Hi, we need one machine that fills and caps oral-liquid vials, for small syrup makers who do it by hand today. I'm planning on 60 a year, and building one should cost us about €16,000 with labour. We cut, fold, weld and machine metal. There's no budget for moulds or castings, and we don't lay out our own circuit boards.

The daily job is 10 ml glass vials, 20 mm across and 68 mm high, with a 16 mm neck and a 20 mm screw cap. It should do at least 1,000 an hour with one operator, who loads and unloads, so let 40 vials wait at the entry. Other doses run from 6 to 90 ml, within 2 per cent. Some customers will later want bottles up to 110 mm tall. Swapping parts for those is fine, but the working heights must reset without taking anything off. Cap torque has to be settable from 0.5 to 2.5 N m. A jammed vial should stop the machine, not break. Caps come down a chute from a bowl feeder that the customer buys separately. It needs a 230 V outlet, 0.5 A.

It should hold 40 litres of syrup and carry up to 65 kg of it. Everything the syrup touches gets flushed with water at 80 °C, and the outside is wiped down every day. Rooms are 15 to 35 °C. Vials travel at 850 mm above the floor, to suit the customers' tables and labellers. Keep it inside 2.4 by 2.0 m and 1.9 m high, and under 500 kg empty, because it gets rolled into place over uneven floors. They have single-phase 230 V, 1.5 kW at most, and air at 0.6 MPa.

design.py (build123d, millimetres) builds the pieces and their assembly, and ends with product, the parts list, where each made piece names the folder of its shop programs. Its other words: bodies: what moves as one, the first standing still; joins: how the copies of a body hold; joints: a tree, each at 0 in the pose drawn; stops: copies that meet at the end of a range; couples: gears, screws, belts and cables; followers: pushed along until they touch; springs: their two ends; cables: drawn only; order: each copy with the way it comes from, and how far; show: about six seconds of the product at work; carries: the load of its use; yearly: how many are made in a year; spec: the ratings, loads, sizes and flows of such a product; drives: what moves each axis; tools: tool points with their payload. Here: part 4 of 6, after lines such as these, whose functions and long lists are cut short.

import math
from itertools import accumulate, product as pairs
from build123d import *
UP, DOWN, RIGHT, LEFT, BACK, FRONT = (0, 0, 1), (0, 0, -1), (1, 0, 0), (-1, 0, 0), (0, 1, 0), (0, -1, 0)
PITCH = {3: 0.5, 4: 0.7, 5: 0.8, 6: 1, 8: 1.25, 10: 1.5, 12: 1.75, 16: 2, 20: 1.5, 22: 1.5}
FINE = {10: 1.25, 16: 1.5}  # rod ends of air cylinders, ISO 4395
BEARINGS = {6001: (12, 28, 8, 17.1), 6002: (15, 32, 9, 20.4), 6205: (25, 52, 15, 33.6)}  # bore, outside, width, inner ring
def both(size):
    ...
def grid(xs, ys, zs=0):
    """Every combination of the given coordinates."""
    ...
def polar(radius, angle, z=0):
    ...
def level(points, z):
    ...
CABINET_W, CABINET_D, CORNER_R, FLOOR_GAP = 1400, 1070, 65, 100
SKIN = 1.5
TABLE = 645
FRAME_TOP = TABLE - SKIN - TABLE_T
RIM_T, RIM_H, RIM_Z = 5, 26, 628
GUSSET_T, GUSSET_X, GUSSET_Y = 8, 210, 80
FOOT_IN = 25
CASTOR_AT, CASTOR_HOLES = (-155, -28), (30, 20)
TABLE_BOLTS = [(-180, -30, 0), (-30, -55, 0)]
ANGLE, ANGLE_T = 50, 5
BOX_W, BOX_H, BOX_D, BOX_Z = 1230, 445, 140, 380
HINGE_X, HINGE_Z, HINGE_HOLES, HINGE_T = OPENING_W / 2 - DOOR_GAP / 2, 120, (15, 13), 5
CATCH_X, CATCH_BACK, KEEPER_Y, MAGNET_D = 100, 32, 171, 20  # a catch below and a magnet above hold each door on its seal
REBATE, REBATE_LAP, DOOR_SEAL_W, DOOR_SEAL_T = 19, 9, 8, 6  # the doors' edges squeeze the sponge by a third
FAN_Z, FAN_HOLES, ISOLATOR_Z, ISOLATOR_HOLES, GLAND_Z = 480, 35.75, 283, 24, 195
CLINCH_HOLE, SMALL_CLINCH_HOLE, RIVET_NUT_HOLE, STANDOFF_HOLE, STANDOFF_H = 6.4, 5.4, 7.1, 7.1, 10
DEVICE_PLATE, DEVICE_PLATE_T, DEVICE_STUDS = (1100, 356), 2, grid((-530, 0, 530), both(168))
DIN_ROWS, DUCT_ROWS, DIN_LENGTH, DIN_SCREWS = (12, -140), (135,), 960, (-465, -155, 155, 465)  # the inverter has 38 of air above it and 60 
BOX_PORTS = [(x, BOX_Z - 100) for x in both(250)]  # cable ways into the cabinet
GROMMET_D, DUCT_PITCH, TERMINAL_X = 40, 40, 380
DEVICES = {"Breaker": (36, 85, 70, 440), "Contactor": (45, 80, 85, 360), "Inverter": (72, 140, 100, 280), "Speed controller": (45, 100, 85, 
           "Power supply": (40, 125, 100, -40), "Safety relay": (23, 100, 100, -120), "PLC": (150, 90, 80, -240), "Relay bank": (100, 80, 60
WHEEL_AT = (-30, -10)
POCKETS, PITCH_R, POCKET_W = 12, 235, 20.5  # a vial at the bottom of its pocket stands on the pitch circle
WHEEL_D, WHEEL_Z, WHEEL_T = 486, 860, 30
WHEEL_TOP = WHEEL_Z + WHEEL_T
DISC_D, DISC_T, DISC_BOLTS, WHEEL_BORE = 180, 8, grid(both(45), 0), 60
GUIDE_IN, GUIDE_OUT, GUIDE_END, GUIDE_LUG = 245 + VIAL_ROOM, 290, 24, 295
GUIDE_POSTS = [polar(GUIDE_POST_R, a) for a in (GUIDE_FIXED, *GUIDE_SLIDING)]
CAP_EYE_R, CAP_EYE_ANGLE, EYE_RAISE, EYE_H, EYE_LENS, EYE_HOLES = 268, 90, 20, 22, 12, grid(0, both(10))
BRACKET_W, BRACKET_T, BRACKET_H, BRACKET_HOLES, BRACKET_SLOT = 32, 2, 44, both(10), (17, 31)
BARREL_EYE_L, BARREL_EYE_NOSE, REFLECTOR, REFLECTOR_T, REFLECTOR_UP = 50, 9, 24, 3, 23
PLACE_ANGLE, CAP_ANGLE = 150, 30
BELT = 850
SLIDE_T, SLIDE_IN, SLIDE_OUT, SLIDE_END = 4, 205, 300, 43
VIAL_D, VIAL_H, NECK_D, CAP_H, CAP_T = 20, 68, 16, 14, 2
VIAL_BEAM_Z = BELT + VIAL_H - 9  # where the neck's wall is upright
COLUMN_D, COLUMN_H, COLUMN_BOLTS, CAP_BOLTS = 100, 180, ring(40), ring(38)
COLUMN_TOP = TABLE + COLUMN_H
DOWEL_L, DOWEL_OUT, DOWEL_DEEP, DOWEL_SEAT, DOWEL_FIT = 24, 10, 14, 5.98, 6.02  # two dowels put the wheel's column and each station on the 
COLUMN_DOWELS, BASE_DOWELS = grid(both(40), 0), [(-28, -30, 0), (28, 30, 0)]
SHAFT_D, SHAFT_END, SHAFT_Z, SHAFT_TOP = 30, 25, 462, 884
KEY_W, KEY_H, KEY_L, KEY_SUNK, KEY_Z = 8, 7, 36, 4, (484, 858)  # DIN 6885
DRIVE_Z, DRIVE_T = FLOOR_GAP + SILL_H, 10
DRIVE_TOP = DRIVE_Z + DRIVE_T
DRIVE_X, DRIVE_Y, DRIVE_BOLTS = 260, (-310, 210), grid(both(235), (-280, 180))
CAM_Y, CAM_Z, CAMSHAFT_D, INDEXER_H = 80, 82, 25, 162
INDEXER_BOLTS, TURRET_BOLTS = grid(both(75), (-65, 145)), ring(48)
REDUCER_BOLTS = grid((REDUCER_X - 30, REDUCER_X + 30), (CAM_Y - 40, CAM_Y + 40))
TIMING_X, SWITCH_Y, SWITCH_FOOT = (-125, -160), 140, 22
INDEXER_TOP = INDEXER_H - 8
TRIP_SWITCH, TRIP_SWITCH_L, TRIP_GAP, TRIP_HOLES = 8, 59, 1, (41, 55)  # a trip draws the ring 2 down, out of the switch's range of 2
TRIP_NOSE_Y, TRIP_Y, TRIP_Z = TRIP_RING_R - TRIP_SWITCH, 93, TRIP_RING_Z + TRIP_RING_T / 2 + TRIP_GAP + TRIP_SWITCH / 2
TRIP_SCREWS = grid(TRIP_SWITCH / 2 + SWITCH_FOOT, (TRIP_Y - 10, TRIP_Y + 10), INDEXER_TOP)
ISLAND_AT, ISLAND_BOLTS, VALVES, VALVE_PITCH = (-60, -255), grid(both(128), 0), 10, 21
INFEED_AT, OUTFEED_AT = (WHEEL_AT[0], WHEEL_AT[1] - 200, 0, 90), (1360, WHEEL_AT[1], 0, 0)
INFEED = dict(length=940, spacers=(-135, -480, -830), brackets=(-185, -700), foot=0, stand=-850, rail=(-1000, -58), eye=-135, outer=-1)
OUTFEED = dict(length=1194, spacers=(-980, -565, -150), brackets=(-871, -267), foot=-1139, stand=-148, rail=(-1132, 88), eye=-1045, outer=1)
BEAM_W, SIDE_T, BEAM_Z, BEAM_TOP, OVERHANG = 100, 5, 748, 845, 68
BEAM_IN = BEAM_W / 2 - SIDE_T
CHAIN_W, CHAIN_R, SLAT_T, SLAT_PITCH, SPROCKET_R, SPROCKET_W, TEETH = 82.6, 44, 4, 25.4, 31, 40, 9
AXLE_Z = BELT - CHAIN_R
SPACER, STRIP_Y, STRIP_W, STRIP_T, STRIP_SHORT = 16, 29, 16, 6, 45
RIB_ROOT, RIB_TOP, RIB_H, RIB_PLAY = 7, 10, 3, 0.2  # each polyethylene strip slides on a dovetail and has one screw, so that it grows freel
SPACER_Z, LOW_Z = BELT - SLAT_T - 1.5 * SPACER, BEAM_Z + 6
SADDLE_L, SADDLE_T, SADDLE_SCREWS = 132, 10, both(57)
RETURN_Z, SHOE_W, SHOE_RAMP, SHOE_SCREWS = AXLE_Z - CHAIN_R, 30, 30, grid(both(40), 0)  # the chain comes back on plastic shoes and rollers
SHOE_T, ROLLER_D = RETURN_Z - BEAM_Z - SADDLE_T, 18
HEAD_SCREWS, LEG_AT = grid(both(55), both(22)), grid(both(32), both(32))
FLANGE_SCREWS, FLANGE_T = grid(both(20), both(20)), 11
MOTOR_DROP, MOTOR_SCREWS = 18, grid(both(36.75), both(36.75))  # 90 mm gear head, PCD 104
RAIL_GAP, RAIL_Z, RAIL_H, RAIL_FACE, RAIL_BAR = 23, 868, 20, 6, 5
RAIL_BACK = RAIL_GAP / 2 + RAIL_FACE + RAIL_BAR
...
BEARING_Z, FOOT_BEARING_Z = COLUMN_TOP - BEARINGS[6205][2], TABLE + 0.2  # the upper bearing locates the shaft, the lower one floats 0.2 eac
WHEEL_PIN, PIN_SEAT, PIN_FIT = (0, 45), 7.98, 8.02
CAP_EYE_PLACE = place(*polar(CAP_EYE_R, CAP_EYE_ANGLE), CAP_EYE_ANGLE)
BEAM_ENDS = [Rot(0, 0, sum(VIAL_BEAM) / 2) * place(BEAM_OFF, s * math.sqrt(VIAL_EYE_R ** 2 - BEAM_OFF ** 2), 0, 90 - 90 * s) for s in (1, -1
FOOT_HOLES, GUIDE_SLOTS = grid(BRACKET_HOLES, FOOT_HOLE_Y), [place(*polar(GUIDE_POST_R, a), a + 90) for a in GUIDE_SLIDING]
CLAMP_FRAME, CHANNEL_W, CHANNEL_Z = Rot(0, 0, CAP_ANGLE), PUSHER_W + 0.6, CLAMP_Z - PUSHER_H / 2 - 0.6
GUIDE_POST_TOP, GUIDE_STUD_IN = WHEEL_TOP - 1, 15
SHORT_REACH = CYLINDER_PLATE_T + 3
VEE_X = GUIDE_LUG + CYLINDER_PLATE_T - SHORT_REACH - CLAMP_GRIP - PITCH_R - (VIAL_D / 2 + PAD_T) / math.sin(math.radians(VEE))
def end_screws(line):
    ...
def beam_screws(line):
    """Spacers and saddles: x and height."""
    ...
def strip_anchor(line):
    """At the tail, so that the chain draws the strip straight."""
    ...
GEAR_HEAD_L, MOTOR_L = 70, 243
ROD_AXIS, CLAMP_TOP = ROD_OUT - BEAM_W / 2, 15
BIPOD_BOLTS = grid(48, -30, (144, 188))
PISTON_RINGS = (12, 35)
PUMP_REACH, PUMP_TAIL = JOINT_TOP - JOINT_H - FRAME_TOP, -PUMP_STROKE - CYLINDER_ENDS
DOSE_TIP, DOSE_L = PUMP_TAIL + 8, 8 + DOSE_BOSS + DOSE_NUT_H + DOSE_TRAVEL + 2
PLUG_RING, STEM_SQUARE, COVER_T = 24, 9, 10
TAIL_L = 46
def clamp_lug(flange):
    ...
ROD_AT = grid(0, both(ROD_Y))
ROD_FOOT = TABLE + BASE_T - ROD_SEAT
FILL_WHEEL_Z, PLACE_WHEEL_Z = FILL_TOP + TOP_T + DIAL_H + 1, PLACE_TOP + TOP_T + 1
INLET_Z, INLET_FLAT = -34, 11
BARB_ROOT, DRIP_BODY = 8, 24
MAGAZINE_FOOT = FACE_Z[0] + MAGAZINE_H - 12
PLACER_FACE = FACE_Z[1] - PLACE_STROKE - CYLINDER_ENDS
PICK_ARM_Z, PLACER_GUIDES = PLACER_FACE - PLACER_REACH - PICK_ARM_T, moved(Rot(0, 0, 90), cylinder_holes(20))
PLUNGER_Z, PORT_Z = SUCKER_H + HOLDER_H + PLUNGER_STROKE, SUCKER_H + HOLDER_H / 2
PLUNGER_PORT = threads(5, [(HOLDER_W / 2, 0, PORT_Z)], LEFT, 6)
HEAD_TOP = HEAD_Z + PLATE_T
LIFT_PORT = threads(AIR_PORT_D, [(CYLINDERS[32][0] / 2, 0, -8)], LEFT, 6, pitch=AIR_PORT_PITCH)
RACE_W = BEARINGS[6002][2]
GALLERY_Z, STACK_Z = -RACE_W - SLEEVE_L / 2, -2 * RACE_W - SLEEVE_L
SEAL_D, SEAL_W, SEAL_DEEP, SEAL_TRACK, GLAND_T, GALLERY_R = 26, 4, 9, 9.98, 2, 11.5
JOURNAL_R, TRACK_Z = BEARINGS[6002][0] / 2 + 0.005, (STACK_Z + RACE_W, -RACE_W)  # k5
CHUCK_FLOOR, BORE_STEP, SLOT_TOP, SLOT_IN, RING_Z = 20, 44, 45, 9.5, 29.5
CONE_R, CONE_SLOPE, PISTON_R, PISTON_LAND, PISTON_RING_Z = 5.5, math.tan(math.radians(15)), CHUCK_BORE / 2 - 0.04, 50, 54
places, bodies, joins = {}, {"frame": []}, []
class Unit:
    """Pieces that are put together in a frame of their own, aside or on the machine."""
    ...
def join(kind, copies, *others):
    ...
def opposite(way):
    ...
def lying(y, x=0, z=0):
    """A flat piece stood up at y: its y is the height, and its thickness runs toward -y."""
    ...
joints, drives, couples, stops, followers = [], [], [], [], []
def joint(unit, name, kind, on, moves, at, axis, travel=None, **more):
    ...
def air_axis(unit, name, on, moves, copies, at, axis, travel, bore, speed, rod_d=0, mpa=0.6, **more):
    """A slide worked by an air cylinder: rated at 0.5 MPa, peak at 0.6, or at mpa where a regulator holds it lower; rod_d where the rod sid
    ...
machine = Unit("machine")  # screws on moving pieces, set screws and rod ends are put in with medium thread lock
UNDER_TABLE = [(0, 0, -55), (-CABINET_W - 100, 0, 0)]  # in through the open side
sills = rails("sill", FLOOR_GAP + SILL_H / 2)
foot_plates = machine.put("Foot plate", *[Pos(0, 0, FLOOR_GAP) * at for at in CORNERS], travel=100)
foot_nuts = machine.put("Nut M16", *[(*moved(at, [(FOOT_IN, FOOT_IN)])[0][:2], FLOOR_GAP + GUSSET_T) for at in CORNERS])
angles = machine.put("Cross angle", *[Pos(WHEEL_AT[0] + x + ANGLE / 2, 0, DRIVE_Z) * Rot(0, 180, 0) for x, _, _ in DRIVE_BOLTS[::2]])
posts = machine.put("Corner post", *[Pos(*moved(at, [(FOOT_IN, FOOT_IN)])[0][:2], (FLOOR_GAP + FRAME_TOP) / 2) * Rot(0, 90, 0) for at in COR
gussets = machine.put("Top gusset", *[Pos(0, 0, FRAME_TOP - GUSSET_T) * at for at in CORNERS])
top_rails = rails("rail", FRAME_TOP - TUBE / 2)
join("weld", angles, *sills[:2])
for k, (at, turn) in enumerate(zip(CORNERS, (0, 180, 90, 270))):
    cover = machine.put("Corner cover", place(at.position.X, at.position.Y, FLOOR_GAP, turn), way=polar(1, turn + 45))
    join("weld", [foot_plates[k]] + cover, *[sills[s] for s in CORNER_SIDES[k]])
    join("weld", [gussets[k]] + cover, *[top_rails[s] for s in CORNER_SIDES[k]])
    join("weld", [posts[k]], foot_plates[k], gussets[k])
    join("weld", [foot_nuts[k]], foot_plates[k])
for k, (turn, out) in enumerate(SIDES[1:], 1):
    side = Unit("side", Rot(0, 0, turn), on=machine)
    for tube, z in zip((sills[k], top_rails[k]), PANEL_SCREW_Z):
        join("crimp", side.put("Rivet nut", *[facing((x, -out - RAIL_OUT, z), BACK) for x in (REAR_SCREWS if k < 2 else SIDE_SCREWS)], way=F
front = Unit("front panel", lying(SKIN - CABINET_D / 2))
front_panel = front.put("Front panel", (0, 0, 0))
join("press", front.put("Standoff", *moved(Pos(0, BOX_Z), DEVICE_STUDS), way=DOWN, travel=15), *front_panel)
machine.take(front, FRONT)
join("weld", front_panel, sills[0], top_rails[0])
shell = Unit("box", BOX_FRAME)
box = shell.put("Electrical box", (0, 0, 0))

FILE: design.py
join("press", shell.put("Clinch nut", *grid(both(HINGE_X + HINGE_HOLES[0]), HINGE_ROWS, SKIN), travel=10), *box)
door_frame = shell.put("Door frame", facing((0, 0, REBATE + SKIN), DOWN), travel=BOX_D)
join("weld", door_frame, *box)  # a sealing seam
join("press", shell.put("Small clinch nut", *grid(both(CATCH_X), -KEEPER_Y, REBATE + SKIN), travel=10), *door_frame)
machine.take(shell, FRONT)
join("weld", box, *front_panel)
for x, y, _ in corners([CASTOR_AT]):
    machine.pair(("Castor fork", (x, y, FLOOR_GAP)), ("Castor wheel", facing((x + 22, y, FLOOR_GAP - 63), BACK)), way=DOWN)
for side in (-1, 1):
    machine.screw("Hex", 8, 12, [(x + dx, y + side * CASTOR_HOLES[1], FLOOR_GAP - 4) for x, y, _ in corners([CASTOR_AT]) for dx in both(CASTOR_HOLES[0])], DOWN, aside=[(0, side * 40, 0), (0, 0, -75)])
for at in corners([(FOOT_IN, FOOT_IN)]):
    foot = Unit(f"foot {len(places.get('Foot pad', ())) + 1}", Pos(at))
    foot.pair(("Foot pad", (0, 0, 0)), ("Foot stem", (0, 0, 0)))
    foot.put("Nut M16", (0, 0, FLOOR_GAP - 14.8))
    machine.take(foot, DOWN)

# Index drive
drive = Unit("index drive", place(*WHEEL_AT, DRIVE_TOP))
drive.put("Drive plate", (0, 0, -DRIVE_T))
cam_axis = (0, CAM_Y, CAM_Z)
indexer = drive.pair(("Indexer housing", (0, 0, 0)), ("Indexer turret", (0, 0, 0), "wheel"), ("Indexer camshaft", cam_axis, "camshaft"))
drive.screw("Cap", 10, 25, level(INDEXER_BOLTS, -DRIVE_T), DOWN)
drive.put("Reducer riser", (0, 0, 0), way=RIGHT, travel=120)
index_motor = drive.pair(("Index motor", (0, 0, 0)), ("Index worm wheel", cam_axis, "camshaft"), way=RIGHT, travel=140)
drive.screw("Cap", 8, 45, level(REDUCER_BOLTS, -DRIVE_T), DOWN)
drive.put("End washer", facing((CAMSHAFT_END, CAM_Y, CAM_Z), RIGHT), way=RIGHT, body="camshaft")
drive.screw("Cap", 8, 20, [(CAMSHAFT_END + 3, CAM_Y, CAM_Z)], RIGHT, "camshaft")
for x in TIMING_X:
    drive.put("Timing cam", facing((x - 6, CAM_Y, CAM_Z), RIGHT), way=LEFT, travel=80, body="camshaft")
drive.screw("Set", 6, 12, grid(TIMING_X, CAM_Y, CAM_Z + CAMSHAFT_D / 2 + 11), UP, "camshaft")
drive.put("Switch bracket", (sum(TIMING_X) / 2, SWITCH_Y, 0))
drive.screw("Cap", 6, 12, level(SWITCH_SCREWS, 3))
drive.put("Switch nut", *[facing((x, SWITCH_Y, CAM_Z), FRONT) for x in TIMING_X], travel=120)
drive.put("Timing switch", *[facing((x, CAM_Y + 40, CAM_Z), BACK) for x in TIMING_X], way=BACK)
drive.put("Switch nut", *[facing((x, SWITCH_Y + 3, CAM_Z), BACK) for x in TIMING_X], way=BACK)
drive.put("Valve island", (*ISLAND_AT, 0))
drive.screw("Cap", 6, 20, moved(Pos(*ISLAND_AT, 10), ISLAND_BOLTS))
drive.put("Overload clutch", (0, 0, TURRET_TOP), body="wheel")
drive.screw("Cap", 8, 25, level(TURRET_BOLTS, TURRET_TOP + 12), body="wheel")
trip = Unit("trip switch", drive.frame)
trip.put("Trip bracket", TRIP_FRAME)
trip.put("Trip switch", (0, TRIP_NOSE_Y, TRIP_Z), way=LEFT)
trip.screw("Cap", 3, 10, grid(TRIP_SWITCH / 2 + 3, [TRIP_NOSE_Y + y for y in TRIP_HOLES], TRIP_Z), RIGHT)
drive.take(trip, BACK)
drive.screw("Cap", 6, 12, level(TRIP_SCREWS, INDEXER_TOP + 3))
machine.take(drive, travel=460)
machine.screw("Cap", 8, 25, moved(drive.frame, DRIVE_BOLTS))
machine.put("Lock nut M8", *[facing(p, DOWN) for p in level(moved(drive.frame, DRIVE_BOLTS), DRIVE_Z - ANGLE_T)], way=DOWN, travel=20)
joint(drive, "star wheel", "hinge", "frame", "wheel", (0, 0, INDEXER_H), DOWN)
joint(drive, "camshaft", "hinge", "frame", "camshaft", cam_axis, RIGHT)
couples.append({"follows": "camshaft", "drive": "star wheel", "ratio": POCKETS, "between": [indexer[2], indexer[1]], "unit": True})  # the mean ratio: the cam steps the wheel in half of its turn and locks it in the other
drives.append({"joint": "star wheel", "by": index_motor, "rated": 12, "peak": CLUTCH_TORQUE, "speed": 47})  # a step in 0.64 s; the overload clutch passes no more

# Table
machine.put("Table plate", (0, 0, FRAME_TOP))
machine.screw("Cap", 10, 25, corners(TABLE_BOLTS, FRAME_TOP - GUSSET_T), DOWN, aside=UNDER_TABLE)
join("press", machine.put("Table dowel", *level(TABLE_DOWELS, TABLE + DOWEL_OUT - DOWEL_L)), "Table plate-1")
join("glue", machine.put("Table cover", (0, 0, TABLE - SKIN)), "Table plate-1")  # bedded in sealant, round every hole too
for turn, way in ((0, BACK), (180, FRONT)):
    join("glue", machine.put("Table rim", place(0, 0, RIM_Z, turn)), "Table plate-1")  # elastic adhesive
join("glue", machine.put("Table bush", *level(TABLE_BUSHES.values(), TABLE)), "Table cover-1")  # bedded in sealant

# Wheel shaft and column
wheel = Unit("wheel", place(*WHEEL_AT), on=machine)
shaft = Unit("wheel shaft", wheel.frame, "wheel")
shaft.put("Wheel shaft", (0, 0, 0))
join("press", shaft.pair(("Inner ring 6205", (0, 0, FOOT_BEARING_Z)), ("Outer ring 6205", (0, 0, FOOT_BEARING_Z), "frame"), way=DOWN, travel=220)[:1], "Wheel shaft-1")
join("press", shaft.put("Key", *grid(SHAFT_END / 2 - KEY_SUNK, 0, KEY_Z), way=RIGHT), "Wheel shaft-1")
wheel.take(shaft, travel=300)
wheel.screw("Set", 6, 20, [(-SHAFT_END / 2 - 20, 0, DRIVE_TOP + TURRET_TOP + CLUTCH_SCREW_Z)], LEFT, "wheel")
wheel.put("Wheel column", (0, 0, 0), travel=260)
wheel.screw("Cap", 8, 40, level(COLUMN_BOLTS, FRAME_TOP), DOWN, aside=UNDER_TABLE)
upper_key = shaft.steps[-1]["put"].pop()
main_bearing = wheel.pair(("Inner ring 6205", (0, 0, BEARING_Z), "wheel"), ("Outer ring 6205", (0, 0, BEARING_Z)), travel=90)
wheel.put("Bearing cap", (0, 0, COLUMN_TOP), travel=80)
wheel.screw("Sunk", 5, 16, level(CAP_BOLTS, COLUMN_TOP + 6))
wheel.step([upper_key], RIGHT)
wheel.put("Wheel hub", (0, 0, 0), body="wheel", travel=80)
wheel.put("End washer", (0, 0, SHAFT_TOP + 1), body="wheel")
wheel.screw("Button", 8, 20, [(0, 0, SHAFT_TOP + 4)], body="wheel")
join("press", wheel.put("Wheel pin", (*WHEEL_PIN, WHEEL_Z - 14), body="wheel"), "Wheel hub-1")


def mount_cylinder(unit, plate, cylinder, at, moves, tip, bore=16):
    """A small cylinder on its plate, built aside; at is the cylinder's face."""
    aside = Unit(f"{moves} cylinder", unit.frame * at, unit.body)
    aside.put(plate, (0, 0, 0))
    copies = aside.pair((cylinder, (0, 0, 0)), (cylinder + " rod", (0, 0, 0), moves), way=DOWN)
    aside.screw("Sunk", *((5, 16) if bore > 20 else (4, 12)), cylinder_holes(bore, CYLINDER_PLATE_T))
    aside.put(*tip, body=moves)
    return aside, copies


def photo_eye(unit, at):
    """An eye for the white caps, on two spacers that stand on at."""
    eye = Unit("eye", unit.frame * at, unit.body, on=unit)
    eye.put("Eye spacer", *EYE_HOLES)
    eye.put("Photo eye", (0, 0, EYE_RAISE))
    eye.screw("Cap", 3, 50, level(EYE_HOLES, EYE_RAISE + EYE_H))


def beam_end(unit, bracket, at, rise, sends):
    """A glass eye between two nuts, or its reflector. at is on a bracket's front; its y is up, and its z points away from the vial."""
    end = Unit("beam", unit.frame * at, on=unit)
    if sends:
        end.put("Glass eye", (0, rise, -BARREL_EYE_NOSE))
        end.put("Switch nut", (0, rise, BRACKET_T))
        end.put("Switch nut", facing((0, rise, 0), DOWN), way=DOWN, travel=15)
    else:
        join("glue", end.put("Reflector", (0, REFLECTOR_UP, -REFLECTOR_T), way=DOWN, travel=15), *bracket)


def conveyor(name, at, line):
    """One conveyor with its rails, legs and stand."""
    unit, tail, side, low = Unit(name.lower(), place(*at)), -line["length"], BEAM_W / 2, name.lower()
    unit.put(name + " side", lying(-BEAM_IN))
    unit.put("Upper spacer", *grid(line["spacers"], 0, SPACER_Z))
    unit.put("Lower spacer", *[facing((x, -BEAM_IN, LOW_Z), BACK) for x in line["spacers"][:2]], way=DOWN)
    unit.put("Return roller", *[facing((x, 0.2 - BEAM_IN, RETURN_Z - ROLLER_D / 2), BACK) for x in line["spacers"][:2]], way=BACK, travel=100)
    saddles = grid((line["foot"], line["stand"]), 0, BEAM_Z)
    unit.put("Beam saddle", *saddles, way=DOWN)
    unit.put("Return shoe", *level(saddles, BEAM_Z + SADDLE_T), travel=40)
    unit.screw("Sunk", 4, 12, [p for at in level(saddles, RETURN_Z) for p in moved(Pos(at), SHOE_SCREWS)])
    unit.screw("Button", 5, 12, [(x, -side, z) for x, z, _ in beam_screws(line)], FRONT)
    unit.put("Beam leg", *moved(Pos(line["foot"], 0, TABLE + PLATE_T), LEG_AT), way=DOWN)
    unit.screw("Sunk", 6, 25, moved(Pos(line["foot"], 0, BEAM_Z + SADDLE_T), LEG_AT))
    strips = grid(0, both(STRIP_Y), SPACER_Z + SPACER / 2)
    unit.put(name + " strip carrier", *strips)
    unit.screw("Sunk", 4, 25, grid(line["spacers"], both(STRIP_Y), BELT - SLAT_T - STRIP_T + RIB_H))
    unit.put(name + " wear strip", *strips, way=LEFT, travel=line["length"])
    unit.screw("Sunk", 4, 10, grid(strip_anchor(line), both(STRIP_Y), BELT - SLAT_T))
    flange = lying(-side, 0, AXLE_Z)
    unit.put("Motor plate", flange, way=FRONT)
    unit.screw("Sunk", 5, 16, moved(flange, level(FLANGE_SCREWS, FLANGE_T)), FRONT)
    face, head = flange * Pos(0, 0, FLANGE_T), f"{low} sprocket"
    motor = unit.pair(("Conveyor motor", face), ("Conveyor motor shaft", face, head), way=FRONT)
    for row, lift in ((MOTOR_SCREWS[::2], -120), (MOTOR_SCREWS[1::2], 120)):
        unit.screw("Cap", 6, 80, moved(face * Pos(0, -MOTOR_DROP, GEAR_HEAD_L), row), FRONT, aside=[(0, 0, lift)])
    axle = facing((0, 0, AXLE_Z), BACK, LEFT)
    drive_shaft = unit.put("Drive shaft", axle, way=BACK, body=head)
    unit.screw("Set", 5, 5, [(0, -34, AXLE_Z + 12.5)], body=head)
    join("press", unit.put("Key", axle * Rot(0, 0, 90) * Pos(12.5 - KEY_SUNK, 0), body=head), *drive_shaft)
    sprocket = unit.put("Sprocket", axle, way=BACK, travel=90, body=head)
    unit.screw("Set", 6, 12, [(0, 13, AXLE_Z + 27.5)], body=head)
    roller, spin = Unit(f"{low} idler", unit.frame * facing((tail, 0, AXLE_Z), BACK)), f"{low} idler"
    roller.put("Idler shaft", (0, 0, 0))
    idler = roller.put("Idler", (0, 0, -SPROCKET_W / 2), body=spin)
    for z, way in ((-SPROCKET_W / 2, DOWN), (SPROCKET_W / 2 - BEARINGS[6001][2], UP)):
        join("press", roller.pair(("Inner ring 6001", (0, 0, z)), ("Outer ring 6001", (0, 0, z), spin), way=way)[1:], *idler)
        roller.put("Idler sleeve", facing(Vector(way) * SPROCKET_W / 2, way), way=way)
    unit.take(roller, BACK)
    chain = unit.put(name + " chain", (0, 0, AXLE_Z), in_place="wound")
    unit.put(name + " side", lying(side), way=BACK)
    unit.screw("Button", 5, 12, [(x, side, z) for x, z, _ in beam_screws(line)], BACK)
    far = facing((0, side, AXLE_Z), BACK)
    unit.pair(("Inner ring 6002", far, head), ("Outer ring 6002", far), way=BACK)
    unit.put("Bearing flange", far, way=BACK)
    unit.screw("Button", 5, 16, moved(far, level(FLANGE_SCREWS, FLANGE_T)), BACK)
    if line is INFEED:
        unit.put("Sprocket guard", (0, 0, 0), way=RIGHT)
    else:
        delivery = Unit("delivery end", unit.frame)
        join("weld", delivery.put("Beam end", (0, 0, 0)), *delivery.put("Dead plate", facing((0, 0, BEAM_TOP + DEAD_T), DOWN)))
        unit.take(delivery, RIGHT)
    unit.put("Beam end", place(tail, 0, 0, 180), way=LEFT)
    for s, way in ((-1, FRONT), (1, BACK)):
        outward, upright = facing((0, 0, 0), way, RIGHT), facing((0, 0, 0), way, (-s, 0, 0))
        unit.screw("Button", 4, 6, [(x, s * (side + SKIN), z) for x, z, _ in end_screws(line)], way)
        unit.put("Take up plate", Pos(tail, s * side, AXLE_Z) * outward, way=way)
        unit.screw("Button", 5, 10, [(tail + x, s * (side + SIDE_T), AXLE_Z + z) for x, z, _ in TAKE_UP_SCREWS], way)
        unit.screw("Hex", 6, 20, [(tail, s * (side + SIDE_T), AXLE_Z)], way)
        rail = Unit(f"{low} rail {s + 2}", unit.frame)
        bar = Pos(0, s * (RAIL_BACK - RAIL_BAR), RAIL_Z) * outward
        kind = " near rail" if line is OUTFEED and s < 0 else " rail"
        rail.put(name + kind, bar)
        rail.put(name + kind + " face", bar, way=LEFT, travel=line["length"] + 50)
        rail.screw("Sunk", 4, 10, [(line["eye"], s * RAIL_GAP / 2, RAIL_Z)], opposite(way))
        eye_at = Pos(line["eye"], s * RAIL_BACK, RAIL_Z) * upright
        bracket = rail.put("Lane bracket", eye_at, way=way)
        rail.screw("Button", 4, 8, moved(eye_at, grid(BRACKET_HOLES, 0, BRACKET_T)), way)
        beam_end(rail, bracket, eye_at, LANE_BEAM_Z - RAIL_Z, s > 0)
        rail.put("Rail block", *[Pos(x, s * RAIL_BACK, RAIL_Z) * upright for x in line["brackets"]], way=way)
        rail.screw("Cap", 4, 20, grid([x + d for x in line["brackets"] for d in both(19)], s * (RAIL_BACK + BLOCK_T), RAIL_Z), way)
        rods = rail.put("Rail rod", *[place(x, s * RAIL_BACK, RAIL_Z, 90 - 90 * s) for x in line["brackets"]], way=way)
        rail.screw("Set", 5, 6, grid(line["brackets"], s * (RAIL_BACK + BLOCK_T / 2), RAIL_Z + 11))
        brackets = [Pos(x, s * side, BRACKET_Z) * outward for x in line["brackets"]]
        unit.put("Rod clamp base", *brackets, way=way)
        unit.take(rail, travel=130)
        clamps = unit.put("Rod clamp", *brackets, way=way)
        unit.screw("Button", 5, 20, grid([x + d for x in line["brackets"] for d in BRACKET_SCREWS], s * (side + CLAMP_TOP), BRACKET_Z), way)
        joins.extend([a, b, "clamp"] for a, b in zip(clamps, rods))
    if line is INFEED:
        gate, copies = mount_cylinder(unit, "Gate plate", "Gate cylinder", facing((GATE_X, -side - CYLINDER_PLATE_T, RAIL_Z), BACK, LEFT), "gate pin", ("Gate pin", (0, 0, SHORT_REACH)))
        unit.take(gate, FRONT)
        unit.screw("Button", 5, 10, grid([GATE_X + d for d in PLATE_SCREWS], -side - CYLINDER_PLATE_T, RAIL_Z - GATE_DROP), FRONT)
        air_axis(gate, "gate", "frame", "gate pin", copies, (0, 0, 0), UP, [0, GATE_STROKE], 16, 200)
    stand = Unit(f"{low} stand", unit.frame * place(line["stand"], 0, 0, 90 - 90 * line["outer"]), on=unit)
    stand.put("Stand head", (0, 0, BEAM_Z), way=DOWN)
    stand.screw("Cap", 6, 40, level(HEAD_SCREWS, BEAM_Z - HEAD_T), DOWN)
    tube = stand.put("Stand tube", (0, 0, STAND_Z), way=DOWN, travel=110)
    stand.screw("Hex", 8, 20, [(STAND_D / 2 + 20, 0, BEAM_Z - 62)], RIGHT)
    legs = Unit(f"{low} bipod", stand.frame * Rot(0, 0, 90), on=unit)
    join("clamp", legs.put("Bipod", (0, 0, 0), way=DOWN, travel=230), *tube)
    legs.screw("Hex", 8, 55, BIPOD_BOLTS, FRONT)
    for x in both(BIPOD_R):
        foot = Unit(f"{low} foot {1 + (x > 0)}", legs.frame * Pos(x, 0))
        foot.pair(("Stand pad", (0, 0, 0)), ("Stand stem", (0, 0, 0)))
        foot.put("Nut M12", (0, 0, BIPOD_SOLE - 10.8), travel=70)
        legs.take(foot, DOWN)
    on_table = Unit(low, unit.frame * Pos(line["foot"], 0), on=machine)
    on_table.put("Leg plate", (0, 0, TABLE))
    machine.take(unit, travel=300)
    on_table.screw("Cap", 8, 50, level(LEG_AT, FRAME_TOP), DOWN, aside=UNDER_TABLE)
    joint(unit, low, "hinge", "frame", head, (0, 0, AXLE_Z), BACK)
    joint(unit, spin, "hinge", "frame", spin, (tail, 0, AXLE_Z), BACK)
    couples.append({"follows": spin, "drive": low, "between": idler + sprocket, "belt": chain[0]})
    drives.append({"joint": low, "by": motor, "rated": 8.5, "peak": 12, "speed": 405})  # 15 m/min
    return unit


infeed, outfeed = conveyor("Infeed", INFEED_AT, INFEED), conveyor("Outfeed", OUTFEED_AT, OUTFEED)

# Slide plate, guide, star wheel and vial clamp
wheel.put("Guide post", *GUIDE_POSTS)
wheel.put("End washer", *level(GUIDE_POSTS, FRAME_TOP - 3), path=[(0, 0, -20), *UNDER_TABLE])
wheel.screw("Cap", 8, 20, level(GUIDE_POSTS, FRAME_TOP - 3), DOWN, aside=UNDER_TABLE)
wheel.put("Slide plate", (0, 0, BELT - SLIDE_T))
wheel.put("Guide stud", *level(GUIDE_POSTS, GUIDE_POST_TOP - GUIDE_STUD_IN + 35))
wheel.put("Guide spacer", *level(GUIDE_POSTS, BELT), travel=70)
wheel.put("Outer guide", (0, 0, WHEEL_Z))
wheel.put("Guide washer", *level(GUIDE_POSTS, WHEEL_TOP))
wheel.put("Thumb nut", *level(GUIDE_POSTS, WHEEL_TOP + 1.6))
wheel.put("Stripper mount", (0, 0, 0), way=FRONT, travel=20)
wheel.screw("Cap", 5, 25, moved(Pos(0, -BEAM_W / 2 - MOUNT_W), MOUNT_SCREWS), FRONT)
wheel.put("Stripper", (0, 0, STRIPPER_Z))
wheel.screw("Cap", 5, 40, level(STRIPPER_SCREWS, STRIPPER_TOP))
wheel.put("Star wheel", (0, 0, WHEEL_Z), body="wheel")
wheel.put("Cover disc", (0, 0, WHEEL_TOP), body="wheel")
wheel.put("Washer M8", *level(DISC_BOLTS, WHEEL_TOP + DISC_T), body="wheel")
wheel.screw("Hex", 8, 55, level(DISC_BOLTS, WHEEL_TOP + DISC_T + 1.6), body="wheel")
photo_eye(wheel, Pos(0, 0, WHEEL_TOP) * CAP_EYE_PLACE)
for at, sends in zip(BEAM_ENDS, (True, False)):
    bracket = wheel.put("Eye bracket", Pos(0, 0, WHEEL_TOP) * at)
    wheel.screw("Button", 4, 12, moved(at, level(FOOT_HOLES, WHEEL_TOP + BRACKET_T)))
    beam_end(wheel, bracket, at * facing((0, 0, WHEEL_TOP), BACK, LEFT), VIAL_BEAM_Z - WHEEL_TOP, sends)
pusher = facing((0, 0, SHORT_REACH), BACK, UP)
clamp, copies = mount_cylinder(wheel, "Clamp plate", "Clamp cylinder", CLAMP_FRAME * facing((GUIDE_LUG + CYLINDER_PLATE_T, 0, CLAMP_Z), LEFT, FRONT), "clamp pusher", ("Clamp pusher", pusher), CLAMP_BORE)
for s in (-1, 1):
    flank = facing(Vector(VEE_X, 0) + polar(3.3 + PAD_L / 2, s * VEE), polar(1, s * (VEE - 90)), polar(1, s * VEE))
    join("glue", clamp.put("Clamp pad", pusher * flank, body="clamp pusher"), "Clamp pusher-1")
wheel.take(clamp, polar(1, CAP_ANGLE))
Unit("clamp", clamp.frame, on=machine).screw("Button", 5, 16, grid(CLAMP_SCREWS, -PLATE_DROP), DOWN)
air_axis(clamp, "vial clamp", "frame", "clamp pusher", copies, (0, 0, 0), UP, [0, CLAMP_STROKE], CLAMP_BORE, 200, mpa=CLAMP_MPA, after={"capper lift": LIFT_UP, "star wheel": 270})  # its whole stroke only at an empty pocket

for angle in range(CAP_ANGLE, 300, 360 // POCKETS):
    wheel.put("Vial", polar(PITCH_R, angle, BELT), body="wheel", travel=80)
    if angle < PLACE_ANGLE:
        wheel.put("Vial cap", polar(PITCH_R, angle, CHUCK_Z + CAP_LOOSE * (angle > CAP_ANGLE)), body="wheel")
queue = [(0, -PITCH_R - back, BELT) for back in accumulate([VIAL_D] * QUEUE_CLOSED + [QUEUE_PITCH] * QUEUE)]  # closed up at the wheel
leaving = [(JUST_LEFT, 0, BELT)] + [(PITCH_R + (k + 2) * OUTFEED_PITCH, 0, BELT) for k in range(OUTFEED_VIALS)]
for every_other in (queue[::2], queue[1::2]):
    join("rests", wheel.put("Vial", *every_other, travel=80), "Infeed chain-1")
join("rests", wheel.put("Vial", *leaving, travel=80), "Outfeed chain-1")
wheel.put("Vial cap", *level(leaving, CHUCK_Z))

def height_column(name, at, block_z, top, wheel_z, dress):
    """Two rods and a lead screw; dress fits the station's head on the carriage."""
    low = name.lower()
    unit, carriage, crank = Unit(f"{low} column", place(*at)), f"{low} carriage", f"{low} handwheel"
    base = unit.put("Column base", (0, 0, TABLE))
    join("press", unit.put("Screw bush", (0, 0, TABLE + BASE_T)), *base)
    rods = unit.put(name + " rod", *level(ROD_AT, ROD_FOOT))
    unit.screw("Sunk", 8, 25, level(ROD_AT, TABLE), DOWN)
    collars = unit.put("Stop collar", *level(ROD_AT, block_z - 12), travel=top - block_z + 30)
    unit.screw("Set", 6, 8, grid((ROD_PLAY - ROD_D) / 2 - 8, both(ROD_Y), block_z - 6), LEFT)
    slide = Unit(carriage, unit.frame, carriage)
    body = slide.put("Carriage block", (0, 0, block_z))
    join("press", slide.put("Rod bush", *level(ROD_AT, block_z), way=DOWN), *body)
    join("press", slide.put("Rod bush", *level(ROD_AT, block_z + BLOCK_H - BUSH_L)), *body)
    lead = slide.pair((name + " nut", (0, 0, block_z)), (name + " screw", place(turn=-at[3]), crank), way=DOWN, travel=wheel_z + 40 - block_z)
    slide.screw("Cap", 5, 20, level(NUT_SCREWS, block_z - 10), DOWN)
    upper = dress(slide) or body
    unit.take(slide, travel=top - TABLE + 20)
    lid = Unit(f"{low} top", unit.frame)
    plate = lid.put(name + " top", (0, 0, top))
    join("press", lid.put("Screw bush", facing((0, 0, top), DOWN), way=DOWN), *plate)
    unit.take(lid)
    unit.screw("Sunk", 8, 25, level(ROD_AT, top + TOP_T))
    handle = Unit(crank, place(*at[:2]), crank, on=unit)
    if wheel_z > top + TOP_T + DIAL_H:
        handle.put("Screw collar", (0, 0, top + TOP_T + 0.5))
        handle.screw("Set", 6, 20, [(-25, 0, top + TOP_T + 0.5 + DIAL_H / 2)], LEFT)
    handle.put("Handwheel", (0, 0, wheel_z))
    handle.screw("Set", 6, 16, [(-21, 0, wheel_z + 12)], LEFT)
    lock_at = ((ROD_PLAY - ROD_D) / 2 - 30, -ROD_Y, block_z + BLOCK_H / 2)
    lock = unit.put("Lock screw", facing(lock_at, LEFT), way=LEFT, body=f"{low} lock")
    machine.take(unit, path=[(0, 0, 20), unit.way((-420, 0, 0))])
    machine.screw("Cap", 8, 30, moved(unit.frame, level(BASE_BOLTS, TABLE + BASE_T)))
    joint(unit, f"{low} lock", "screw", carriage, f"{low} lock", lock_at, LEFT, [0, 21 * 360], pitch=PITCH[8], comes_out=True)
    joint(unit, crank, "hinge", "frame", crank, (0, 0, top), DOWN, [0, 360 * HEIGHT_TRAVEL / LEAD], after={f"{low} lock": 360}, holds_by=lead)
    joint(unit, f"{low} height", "slide", "frame", carriage, (0, 0, block_z), UP, [0, HEIGHT_TRAVEL], holds_by=[lock[0], rods[0]])
    couples.append({"follows": f"{low} height", "drive": crank, "ratio": LEAD / 360, "between": lead, "unit": True})
    stops.extend([{"joint": f"{low} height", "at": 0, "between": [body[0], collars[0]]}, {"joint": f"{low} height", "at": HEIGHT_TRAVEL, "between": [upper[0], plate[0]]}])
    return unit


def hose_on(unit, barb_copy, z):
    """The product hose's end, clipped on a barb whose root is at z."""
    end = unit.put("Hose end", (0, 0, z))
    join("clamp", unit.put("Hose clip", (0, 0, z + 3)) + barb_copy, *end)


def filling_head(slide):
    arm_top, shelf_top = FILL_ARM_Z + ARM_PLATE_T, NOZZLE_SHELF_Z + PLATE_T
    arm = slide.put("Nozzle arm", (0, 0, FILL_ARM_Z), travel=200)
    slide.screw("Sunk", 6, 30, level(BLOCK_TOP_SCREWS, arm_top))
    slide.put("Nozzle riser", (RISER_X, 0, arm_top))
    slide.screw("Sunk", 8, 30, grid(RISER_X, RISER_SCREWS, FILL_ARM_Z), DOWN)
    guard = lying(-BLOCK_W / 2, 0, FILL_BLOCK_Z)
    slide.put("Splash guard", guard, way=FRONT)
    slide.screw("Button", 5, 10, moved(guard, level(SPLASH_SCREWS, SPLASH_T)), FRONT)
    head = Unit("nozzle", slide.frame, slide.body)
    head.put("Nozzle shelf", (0, 0, NOZZLE_SHELF_Z))
    at = (NOZZLE_X, 0, shelf_top)
    copies = head.pair(("Nozzle cylinder", at), ("Nozzle cylinder rod", at, "nozzle"), travel=100)
    spout = Unit("spout", slide.frame * Pos(NOZZLE_X, 0, NOZZLE_TOP), "nozzle")
    inlet_at = facing((0, -INLET_FLAT, INLET_Z), FRONT)
    nozzle, needle, tail = spout.put("Nozzle", (0, 0, 0)), spout.put("Needle", (0, 0, -NOZZLE_L - NEEDLE_L), way=DOWN), spout.put("Nozzle barb", inlet_at, way=FRONT)
    join("weld", needle + tail, *nozzle)  # TIG, purged
    head.take(spout, DOWN)
    inlet, valve_z = Unit("inlet", spout.frame * inlet_at, "nozzle", on=head), BARB_ROOT + 40
    short_hose = inlet.put("Hose link", (0, 0, BARB_ROOT))
    clips = inlet.put("Hose clip", *grid(0, 0, (BARB_ROOT + 3, valve_z - 10)))
    drip_valve = inlet.put("Drip valve", (0, 0, valve_z))
    join("clamp", clips + tail + drip_valve, *short_hose)
    hose_on(inlet, drip_valve, valve_z + DRIP_BODY)
    slide.take(head, travel=200)
    slide.screw("Cap", 8, 25, grid(RISER_X, RISER_SCREWS, shelf_top))
    air_axis(slide, "nozzle lift", slide.body, "nozzle", copies, at, DOWN, [0, NOZZLE_STROKE], 25, 200, 12)
    return arm


def placing_head(slide):
    front_x, track_z = FACE_BACK + PLATE_T, FACE_Z[0] - PLATE_T
    slide.put("Face spacer", *grid(0, BLOCK_FACE_Y, PLACE_BLOCK_Z), way=RIGHT)
    slide.put("Face plate", facing((FACE_BACK, 0, 0), RIGHT), way=RIGHT)
    slide.screw("Cap", 6, 50, grid(front_x, BLOCK_FACE_Y, [PLACE_BLOCK_Z + z for z in BLOCK_FACE_Z]), RIGHT)
    slide.put("Carriage cheek", lying(FACE_W / 2), way=BACK)
    slide.put("Carriage cheek", lying(CHEEK_T - FACE_W / 2), way=FRONT)
    slide.screw("Cap", 4, 20, grid(front_x, both(FACE_W / 2 - CHEEK_T / 2), CHEEK_SCREWS), RIGHT)
    slide.put("Cap track", (0, 0, track_z), way=DOWN)
    slide.screw("Cap", 6, 25, grid(FACE_X, LOWER_SCREWS, track_z), DOWN)
    face = facing((PICK_X, TRACK_END - CYLINDER_PLATE_T, FACE_Z[0] + SHUTTLE_H / 2), BACK, LEFT)
    shuttle, copies = mount_cylinder(slide, "Shuttle plate", "Shuttle cylinder", face, "shuttle", ("Cap shuttle", face.inverse() * Pos(PICK_X, MAGAZINE_Y, FACE_Z[0])))
    slide.take(shuttle, FRONT, 140)
    slide.screw("Button", 5, 16, moved(face, grid(PLATE_SCREWS, -PLATE_DROP)), FRONT)
    air_axis(shuttle, "cap shuttle", slide.body, "shuttle", copies, (0, 0, 0), UP, [0, SHUTTLE_STROKE], 16, 200)
    slide.put("Magazine block", (PICK_X, MAGAZINE_Y, FACE_Z[0]))
    slide.screw("Cap", 4, 45, moved(Pos(PICK_X, MAGAZINE_Y, FACE_Z[0] + MAGAZINE_H), MAGAZINE_SCREWS))
    slide.put("Magazine tube", (PICK_X, MAGAZINE_Y, MAGAZINE_FOOT))
    slide.screw("Set", 5, 20, [(PICK_X + MAGAZINE_D / 2 + 20, MAGAZINE_Y, MAGAZINE_FOOT + 6)], RIGHT)
    head = Unit("placer", slide.frame, slide.body)
    head.put("Placer shelf", (0, 0, FACE_Z[1]))
    photo_eye(head, facing((PICK_X, CAP_LEVEL_Y, FACE_Z[1]), DOWN, FRONT))
    at, under = facing((PLACER_X, PICK_Y, PLACER_FACE), DOWN, FRONT), Pos(PLACER_X, PICK_Y)
    copies = head.pair(("Placer cylinder", at), ("Placer cylinder rod", at, "pick head"), way=DOWN)
    head.screw("Sunk", 4, 20, moved(under, cylinder_holes(20, FACE_Z[1] + PLATE_T)))
    arm, lip = Unit("pick head", slide.frame, "pick head"), (PICK_X, PICK_Y, PICK_Z)
    plunger = arm.pair(("Plunger bush", (PICK_X, PICK_Y, PICK_Z + PLUNGER_Z)), ("Plunger", lip, "suction cup"), ("Suction cup", lip, "suction cup"))
    arm.put("Vacuum fitting", Pos(lip) * facing(PLUNGER_PORT[0]["from"], RIGHT), way=RIGHT, body="suction cup")
    arm.put("Switch nut", (PICK_X, PICK_Y, PICK_ARM_Z - 6))
    arm.put("Pick head", (PLACER_X, PICK_Y, PICK_ARM_Z))
    arm.put("Switch nut", (PICK_X, PICK_Y, PICK_ARM_Z + PICK_ARM_T))
    head.take(arm, DOWN)
    head.screw("Sunk", 4, 16, moved(under, cylinder_holes(20, PICK_ARM_Z)), DOWN, "pick head")
    slide.take(head, travel=200)
    slide.screw("Sunk", 6, 25, grid(FACE_X, UPPER_SCREWS, FACE_Z[1] + PLATE_T))
    air_axis(slide, "cap placer", slide.body, "pick head", copies, lip, DOWN, [0, PLACE_STROKE], 20, 200)
    joint(slide, "plunger", "slide", "pick head", "suction cup", lip, UP, [0, PLUNGER_STROKE])
    stops.extend({"joint": "plunger", "at": end, "between": plunger[:2]} for end in (0, PLUNGER_STROKE))


filler = height_column("Fill", FILL_AT, FILL_BLOCK_Z, FILL_TOP, FILL_WHEEL_Z, filling_head)
placer = height_column("Placer", PLACE_AT, PLACE_BLOCK_Z, PLACE_TOP, PLACE_WHEEL_Z, placing_head)

# Capper
jack, guide = Unit("capper height", CAPPER_FOOT, on=machine), Unit("capper base", CAPPER_FOOT)
join("press", jack.put("Table dowel", *level(BASE_DOWELS, FRAME_TOP - DOWEL_OUT), way=DOWN), "Table plate-1")
join("press", jack.put("Screw bush", (0, 0, TABLE)), "Table plate-1")
capper_base = guide.put("Capper base", (0, 0, CAPPER_BASE_Z))
for z, way in ((CAPPER_BASE_Z, DOWN), (FRAME_TOP - BUSH_L, UP)):
    join("press", guide.put("Rod bush", *level(LIFT_RODS, z), way=way), *capper_base)
jack.take(guide, DOWN)
jack.screw("Cap", 8, 100, level(CAPPER_BOLTS, CAPPER_BASE_Z + 8), DOWN, aside=[(0, 0, -20), (0, CABINET_D / 2, 0)])
join("glue", jack.put("Rod collar", (0, -LIFT_Y, TABLE)), "Table cover-1")  # bedded in sealant
rod_lock = jack.put("Rod lock", (0, LIFT_Y, TABLE))
capper = Unit("capper", place(*CAPPER_AT), "capper frame", on=machine)
lift_rods = moved(Pos(LIFT_X, 0), LIFT_RODS)
capper_rods = jack.put("Capper rod", *level(LIFT_RODS, FOOT_BAR_Z + TOP_T - ROD_SEAT), body="capper frame", travel=280)
foot_bar = jack.put("Capper foot bar", (0, 0, FOOT_BAR_Z), way=DOWN, body="capper frame")
jack.screw("Sunk", 8, 25, level(LIFT_RODS, FOOT_BAR_Z), DOWN, "capper frame")
capper_lead = jack.pair(("Capper nut", (0, 0, FOOT_BAR_Z), "capper frame"), ("Capper screw", (0, 0, 0), "capper screw"), way=DOWN, travel=275)
jack.screw("Cap", 5, 20, level(NUT_SCREWS, FOOT_BAR_Z - 10), DOWN, "capper frame")
jack.put("Screw collar", (0, 0, TABLE + 2), body="capper screw")
jack.screw("Set", 6, 20, [(-25, 0, TABLE + 2 + DIAL_H / 2)], LEFT, "capper screw")
lock_at = ((ROD_D - ROD_PLAY) / 2 + 30, LIFT_Y, TABLE + LOCK_Z)
capper_lock = jack.put("Lock screw", facing(lock_at, RIGHT), way=RIGHT, body="capper lock")
jack.screw("Cap", 6, 50, moved(Pos(0, LIFT_Y, TABLE + LOCK_H), LOCK_SCREWS))  # with the lock screw tight, so that the lock takes its place from the rod
capper_collar = jack.put("Stop collar", (0, LIFT_Y, TABLE + LOCK_H), body="capper frame", travel=490)
jack.screw("Set", 6, 8, [((ROD_PLAY - ROD_D) / 2 - 8, LIFT_Y, TABLE + LOCK_H + 6)], LEFT, "capper frame")
joint(jack, "capper lock", "screw", "frame", "capper lock", lock_at, RIGHT, [0, 21 * 360], pitch=PITCH[8], comes_out=True)
joint(jack, "capper screw", "hinge", "frame", "capper screw", (0, 0, TABLE), DOWN, [0, 360 * HEIGHT_TRAVEL / LEAD], after={"capper lock": 360}, holds_by=capper_lead)
joint(jack, "capper height", "slide", "frame", "capper frame", (0, 0, TABLE), UP, [0, HEIGHT_TRAVEL], holds_by=[capper_lock[0], capper_rods[1]])
couples.append({"follows": "capper height", "drive": "capper screw", "ratio": LEAD / 360, "between": capper_lead, "unit": True})
stops += [{"joint": "capper height", "at": 0, "between": capper_collar + rod_lock}, {"joint": "capper height", "at": HEIGHT_TRAVEL, "between": foot_bar + capper_base}]
yoke = Unit("capper yoke", capper.frame, "capper carriage")
yoke.put("Capper yoke", (0, 0, YOKE_Z))
for piece, at in zip(("Ball bushing", "Long ball bushing"), level(lift_rods, YOKE_Z + YOKE_T)):
    yoke.put(piece, at, travel=80)
yoke.screw("Button", 5, 20, [p for at in lift_rods for p in moved(Pos(at), level(BUSHING_SCREWS, YOKE_Z + YOKE_T + 8))])
yoke.put("Capper pillar", (PILLAR_X, 0, YOKE_Z + YOKE_T))
yoke.screw("Cap", 6, 30, grid(PILLAR_X, PILLAR_SCREWS, YOKE_Z), DOWN)
yoke.put("Capper head", (0, 0, HEAD_Z))
yoke.screw("Sunk", 6, 25, grid(PILLAR_X, PILLAR_SCREWS, HEAD_TOP))
quill = Unit("spindle", capper.frame * Pos(0, 0, HEAD_Z), "capper carriage")
core = Unit("spindle cartridge", quill.frame, "capper carriage")
spindle = core.put("Spindle", (0, 0, 0), body="spindle")
sleeve = core.put("Air sleeve", (0, 0, TRACK_Z[0]), travel=90)
for z, way in zip(TRACK_Z, (DOWN, UP)):
    join("press", core.put("Spindle ring", facing((0, 0, z - way[2] * SEAL_DEEP), way), way=way, travel=90), *sleeve)
    core.put("Seal gland", facing((0, 0, z), opposite(way)), way=way, travel=90)
for z, way in ((STACK_Z, DOWN), (-RACE_W, UP)):
    join("press", core.pair(("Inner ring 6002", (0, 0, z), "spindle"), ("Outer ring 6002", (0, 0, z)), way=way)[:1], *spindle)
quill.put("Spindle housing", (0, 0, 0))
quill.take(core, travel=120)
join("glue", quill.put("Chuck fitting", facing((0, HOUSING_D / 2, GALLERY_Z), BACK), way=BACK), "Air sleeve-1")  # thread sealant
yoke.take(quill, DOWN)
yoke.screw("Sunk", 5, 25, level(HOUSING_SCREWS, HEAD_TOP))
yoke.put("Motor post", *level(MOTOR_POSTS, HEAD_TOP))
yoke.screw("Cap", 5, 20, level(MOTOR_POSTS, HEAD_Z), DOWN)
slip_z, motor_z = HEAD_TOP + 4, HEAD_TOP + MOTOR_POST_H + 8
yoke.put("Slip clutch", (0, 0, slip_z), body="spindle", travel=80)
motor = Unit("capper motor", capper.frame, "capper carriage")
motor.put("Gearbox plate", (0, 0, motor_z - 8))
capper_motor = motor.pair(("Capper motor", (0, 0, motor_z)), ("Capper motor shaft", (0, 0, motor_z), "spindle"))
motor.screw("Sunk", 5, 16, level(GEARBOX_SCREWS, motor_z - 8), DOWN)
yoke.take(motor)
yoke.screw("Cap", 5, 20, level(MOTOR_POSTS, motor_z))
yoke.screw("Set", 5, 20, [(-25, 0, slip_z + 9), (-26, 0, slip_z + SLIP_H - 9)], LEFT, "spindle")
chuck = Unit("chuck", capper.frame * Pos(0, 0, CHUCK_Z), "spindle")
chuck_body = chuck.put("Chuck body", (0, 0, 0))
chuck_spring = chuck.put("Chuck spring", (0, 0, CHUCK_FLOOR))
plunger = Unit("chuck piston", chuck.frame, "chuck piston")
chuck_piston = plunger.put("Chuck piston", (0, 0, 0))
plunger.put("Chuck piston ring", (0, 0, PISTON_RING_Z), in_place="opened")
chuck.take(plunger)
jaws = []
for k in range(4):
    jaw = Unit(f"jaw {k + 1}", chuck.frame * Rot(0, 0, 90 * k), "spindle", on=chuck)
    padded = Unit(jaw.name, jaw.frame, jaw.name)
    jaws += padded.put("Chuck jaw", lying(JAW_T / 2))
    join("glue", padded.put("Jaw pad", Pos(TOE_R, 0, TOE_Z) * Rot(0, -90 - TOE_LEAN, 0), way=LEFT, travel=10), jaws[-1])
    jaw.take(padded, RIGHT, 30)
    join("press", jaw.put("Jaw pin", facing((JAW_PIVOT[0], -10, JAW_PIVOT[1]), BACK), way=FRONT, travel=40), *chuck_body)
    joint(jaw, jaw.name, "hinge", "spindle", jaw.name, (JAW_PIVOT[0], 0, JAW_PIVOT[1]), BACK, [0, 7])
    followers.append({"joint": jaw.name, "between": [jaws[-1], chuck_piston[0]], "toward": -1})
ring_spring = chuck.put("Ring spring", (0, 0, RING_Z), in_place="opened")
chuck.put("Chuck cup ring", (0, 0, CHUCK_H - 0.8))
chuck_cup = chuck.put("Chuck cup", (0, 0, 0), travel=80)
chuck.screw("Sunk", 4, 25, level(CHUCK_SCREWS, CHUCK_H + CUP_T))
yoke.take(chuck, DOWN)
join("glue", chuck_cup, *spindle)  # thread sealant, which also locks it
capper.take(yoke, travel=270)
tie = Unit("capper tie", CAPPER_FOOT, "capper frame")
lift_at = facing((0, 0, TIE_Z + TOP_T), DOWN, BACK)
lift = tie.pair(("Lift cylinder", lift_at), ("Lift cylinder rod", lift_at * Pos(0, 0, LIFT_UP), "capper carriage"))
tie.put("Lift check valve", lift_at * facing(LIFT_PORT[0]["from"], RIGHT, UP), way=BACK)
tie.put("Capper tie", (0, 0, TIE_Z), way=DOWN, travel=130)
tie.screw("Sunk", 5, 25, cylinder_holes(32, TIE_Z), DOWN)
capper.take(tie, travel=130)
capper.screw("Sunk", 8, 25, level(lift_rods, TIE_Z + TOP_T))
capper.put("Lift nut", (LIFT_X, 0, HEAD_Z), way=DOWN, travel=30, body="capper carriage")
# Air lifts the head; it sinks by its own 70 N, which is all that the cap bears. Its last 3 mm are free only without a cap
air_axis(capper, "capper lift", "capper frame", "capper carriage", lift, (LIFT_X, 0, YOKE_Z), UP, [-LIFT_SPARE, LIFT_UP], 32, 150, 12, after={"capper lock": 360, "capper screw": 360})
joint(capper, "capper spindle", "hinge", "capper carriage", "spindle", (0, 0, HEAD_Z), DOWN)
joint(chuck, "chuck", "slide", "spindle", "chuck piston", (0, 0, CHUCK_H), DOWN, [0, CHUCK_STROKE], after={"capper lift": LIFT_UP})  # its whole stroke only without a cap
drives += [{"joint": "capper spindle", "by": capper_motor, "rated": 2.3, "peak": 2.5, "speed": 2250}, {"joint": "chuck", "by": chuck_body + chuck_piston, "rated": 400, "peak": 480, "speed": 50}]
stops += [{"joint": "chuck", "at": 0, "between": chuck_piston + chuck_cup}, {"joint": "chuck", "at": CHUCK_STROKE, "between": chuck_piston + chuck_body}]
joints[0]["after"] = {"capper lift": LIFT_UP}

# Pump
pump = Unit("pump", place(*PUMP_AT), on=machine)
under, DEGREES_PER_MM = place(0, 0, FRAME_TOP, 0), 360 / FINE[DOSE_M]
stop_at, dose_range = (0, 0, FRAME_TOP + DOSE_TIP), [0, DOSE_TRAVEL * DEGREES_PER_MM]
pump_cylinder = pump.pair(("Pump cylinder", under), ("Pump cylinder rod", under, "pump piston"), ("Dose screw", stop_at, "dose stop"), ("Dose nut", facing((0, 0, FRAME_TOP + PUMP_TAIL - DOSE_BOSS), DOWN), "dose lock"), way=DOWN, travel=110)
pump.screw("Cap", 6, 30, cylinder_holes(50, TABLE))
joint(pump, "dose stop", "screw", "frame", "dose stop", stop_at, UP, dose_range, pitch=FINE[DOSE_M], after={"pump piston": PUMP_STROKE, "dose lock": dose_range[1]}, holds_by=[pump_cylinder[3], pump_cylinder[0]])
joint(pump, "dose lock", "screw", "dose stop", "dose lock", stop_at, DOWN, dose_range, pitch=FINE[DOSE_M])
join("glue", pump.put("Rod collar", (0, 0, TABLE), travel=80), "Table cover-1")  # bedded in sealant
pump.put("Floating joint", (0, 0, JOINT_TOP - JOINT_H), body="pump piston")
to_axis = math.degrees(math.atan2(-SWITCH_ROD[1], -SWITCH_ROD[0]) - math.asin(SWITCH_ASIDE / math.hypot(*SWITCH_ROD)))
pump.put("Dose flag", (0, 0, JOINT_TOP), body="pump piston")
pump.put("Piston rod", (0, 0, JOINT_TOP + FLAG_T), body="pump piston")
piston = Unit("pump piston", pump.frame * Pos(0, 0, PISTON_Z), "pump piston")
piston.put("Pump piston", (0, 0, 0))
piston.put("Piston insert", (0, 0, 0), way=DOWN)
piston.put("Piston ring", *grid(0, 0, PISTON_RINGS), in_place="opened")
pump.take(piston)
cage_rods = pump.put("Cage rod", *level(CAGE_RODS, TABLE))
join("clamp", pump.put("Stroke switch", *[place(*SWITCH_ROD[:2], z, to_axis) for z in STROKE_SWITCH_Z], travel=200), cage_rods[1])
pump.screw("Cap", 8, 40, level(CAGE_RODS, FRAME_TOP), DOWN)
pump.put("Cage plate", (0, 0, CAGE_Z))
pump.screw("Button", 8, 30, level(CAGE_RODS, CAGE_Z + CAGE_T))
pump.put("Tie rod", *level(TIE_RODS, CAGE_Z + CAGE_T))
pump.screw("Cap", 6, 30, level(TIE_RODS, CAGE_Z), DOWN)
pump.put("Pump barrel", (0, 0, 0), travel=190)
pump.put("Barrel ring", (0, 0, VALVE_Z + SPIGOT_H / 2), in_place="opened")
valve = Unit("valve", pump.frame * Pos(0, 0, VALVE_Z))
valve_body = valve.put("Valve body", (0, 0, 0))
outlet = Unit("outlet", valve.frame * facing((OUTLET_FLAT, 0, VALVE_H / 2), RIGHT, DOWN), on=valve)
outlet_ferrule = outlet.put("Outlet ferrule", (0, 0, 0))
join("weld", outlet_ferrule, *valve_body)  # TIG, purged
valve.put("Valve flange", (0, 0, -FLANGE_PLATE_T), way=DOWN)
valve.screw("Cap", 6, 20, level(VALVE_BOLTS, -FLANGE_PLATE_T), DOWN)
plug = Unit("valve plug", valve.frame * facing((0, 0, VALVE_H / 2), BACK), "valve plug")
plug.put("Valve plug", (0, 0, 0))
plug.put("Plug ring", (0, 0, PLUG_RING), in_place="opened")
valve.take(plug, BACK)
lid = Unit("valve actuator", plug.frame * Pos(0, 0, VALVE_FLAT))
lid.put("Valve cover", (0, 0, 0))
actuator = lid.pair(("Valve actuator", (0, 0, COVER_T)), ("Actuator pinion", (0, 0, COVER_T), "valve plug"))
lid.screw("Sunk", 5, 16, ACTUATOR_SCREWS, DOWN)


def sanitary_joint(unit, name, flange, z, lower, upper):
    """Gasket and clamp on the ferrule whose face is at z; upper puts the second ferrule."""
    unit.put(name + " gasket", (0, 0, z - 0.1 * GASKET_T))
    ferrules = lower + upper()
    for turn, way in ((0, FRONT), (180, BACK)):
        join("clamp", unit.put(name + " clamp", place(0, 0, z + GASKET_T / 2, turn), way=way), *ferrules)
    unit.put("Clamp wing screw", facing((-clamp_lug(flange), -11, z + GASKET_T / 2), FRONT), way=FRONT)
    unit.screw("Cap", 6, 20, [(clamp_lug(flange), 11, z + GASKET_T / 2)], BACK)


def hopper():
    unit = Unit("hopper", pump.frame * Pos(0, 0, FERRULE_Z))
    parts = [unit.put(piece, (0, 0, z))[0] for piece, z in (("Hopper ferrule", 0), ("Hopper cone", FERRULE_H), ("Hopper wall", FERRULE_H + CONE_H + CONE_LIP), ("Hopper rim", FERRULE_H + CONE_H + CONE_LIP + HOPPER_H - RIM_WIRE / 2))]
    joins.extend([a, b, "weld"] for a, b in zip(parts, parts[1:]))  # TIG, purged
    pump.take(unit)
    return parts[:1]


sanitary_joint(outlet, "Outlet", OUTLET_FLANGE, OUTLET_L, outlet_ferrule, lambda: outlet.put("Hose tail", (0, 0, OUTLET_L + GASKET_T)))
hose_on(outlet, ["Hose tail-1"], OUTLET_L + GASKET_T + TAIL_L - 20)
valve.take(lid, BACK)
valve.screw("Cap", 5, 16, moved(Pos(0, VALVE_FLAT + COVER_T, VALVE_H / 2) * Rot(90, 0, 0), COVER_SCREWS), BACK)
pump.take(valve)
pump.screw("Cap", 6, 25, level(TIE_RODS, VALVE_Z))
sanitary_joint(pump, "Hopper", HOPPER_FLANGE, FERRULE_Z - GASKET_T, valve_body, hopper)
air_axis(pump, "pump piston", "frame", "pump piston", pump_cylinder, (0, 0, PISTON_Z), UP, [0, PUMP_STROKE], 50, 100)
joint(valve, "product valve", "hinge", "frame", "valve plug", (0, 0, VALVE_H / 2), FRONT, [0, 90])
drives.append({"joint": "product valve", "by": actuator, "rated": 6, "peak": 7, "speed": 450})

# Screen
post = Unit("post", place(*POST_AT, TABLE), on=machine)
post.put("Post foot", (0, 0, 0))
post.screw("Cap", 8, 30, level(POST_BOLTS, 12))
mast = Unit("screen post")
mast_tube = mast.put("Screen post", (*POST_AT, TABLE + POST_SEAT))
join("weld", mast.put("Screen back", SCREEN_FRAME * Pos(0, 0, SCREEN_BOX[2] - BACK_T)), *mast_tube)
machine.take(mast)
post.screw("Set", 8, 10, grid(-STAND_D / 2 - 10, 0, (52, 70)), LEFT)
screen = Unit("screen", SCREEN_FRAME)
screen_box = screen.put("Screen box", (0, 0, 0))
join("weld", screen.put("Screen strip", *[place(0, 0, SCREEN_BOX[2] - 2 * BACK_T, turn) for turn in (0, 180)]), *screen_box)
joins.append([*screen.pair(("Touch panel", (0, 0, 0)), ("Touch glass", (0, 0, 0)), way=DOWN), "glue"])
screen.screw("Button", 4, 6, level(SCREEN_SCREWS, SKIN))
for x, name in ((BUTTON_X, "Start"), (-BUTTON_X, "Stop")):
    screen.pair((name + " button", (x, BUTTON_Y, 0)), (name + " cap", (x, BUTTON_Y, 0)), way=DOWN)
screen.put("Button nut", *grid(both(BUTTON_X), BUTTON_Y, SKIN))
machine.take(screen, turned(SCREEN_FRAME, DOWN))
Unit("screen", SCREEN_FRAME, on=machine).screw("Button", 4, 8, level(BACK_SCREWS, SCREEN_BOX[2]))

inside = Unit("box", BOX_FRAME, on=machine)
join("snap", machine.put("Grommet", *[lying(SKIN - CABINET_D / 2, x, z) for x, z in BOX_PORTS], way=FRONT, travel=20), *front_panel)
gear = Unit("device plate", lying(SKIN - CABINET_D / 2 - STANDOFF_H - DEVICE_PLATE_T, 0, BOX_Z))
device_plate = gear.put("Device plate", (0, 0, -DEVICE_PLATE_T))
join("press", gear.put("Small clinch nut", *[facing(p, DOWN) for p in grid(DIN_SCREWS, DIN_ROWS + DUCT_ROWS, -DEVICE_PLATE_T)], way=DOWN, travel=10), *device_plate)

din_rails = gear.put("Din rail", *grid(0, DIN_ROWS))
gear.screw("Button", 4, 6, grid(DIN_SCREWS, DIN_ROWS, 1))
gear.put("Wiring duct", *grid(0, DUCT_ROWS))
gear.screw("Button", 4, 6, grid(DIN_SCREWS, DUCT_ROWS, 2))
for name, (*_, x) in DEVICES.items():
    join("snap", gear.put(name, *grid((x, x - 2 * DUCT_PITCH) if name == "Speed controller" else x, DIN_ROWS[0])), din_rails[0])
join("snap", gear.put("Terminal strip", *grid((-TERMINAL_X, 0, TERMINAL_X), DIN_ROWS[1])), din_rails[1])
fan_at, PAST_THE_DOOR = (BOX_Z - FAN_Z, BOX_D / 2), [(-100, 0, 0), (0, -200, 0)]
inside.put("Fan", facing((BOX_W / 2 - SKIN, *fan_at), LEFT), path=PAST_THE_DOOR)
for s, way in ((1, RIGHT), (-1, LEFT)):
    inside.put("Fan guard", facing((s * BOX_W / 2, *fan_at), way), way=way)
    inside.screw("Button", 4, 12, moved(Pos(s * (BOX_W / 2 + 2), 0), FAN_SCREWS), way)
inside.put("Nut M4", *[facing(p, RIGHT) for p in moved(Pos(SKIN - BOX_W / 2, 0), FAN_SCREWS)], way=RIGHT, travel=15)
switch_at = (BOX_Z - ISOLATOR_Z, BOX_D / 2)
inside.put("Isolator", facing((BOX_W / 2 - SKIN, *switch_at), LEFT), path=PAST_THE_DOOR)
inside.pair(*[(piece, facing((BOX_W / 2, *switch_at), RIGHT)) for piece in ("Isolator plate", "Isolator knob")], way=RIGHT)
inside.screw("Cap", 4, 20, moved(Pos(8, 0), ISOLATOR_SCREWS), RIGHT)
inside.put("Gland", facing(GLAND_AT, RIGHT), way=RIGHT)
inside.put("Gland nut", facing((BOX_W / 2 - SKIN, *GLAND_AT[1:]), LEFT), way=LEFT, travel=20)
inside.put("Feeder socket", facing(SOCKET_AT, LEFT), way=LEFT)
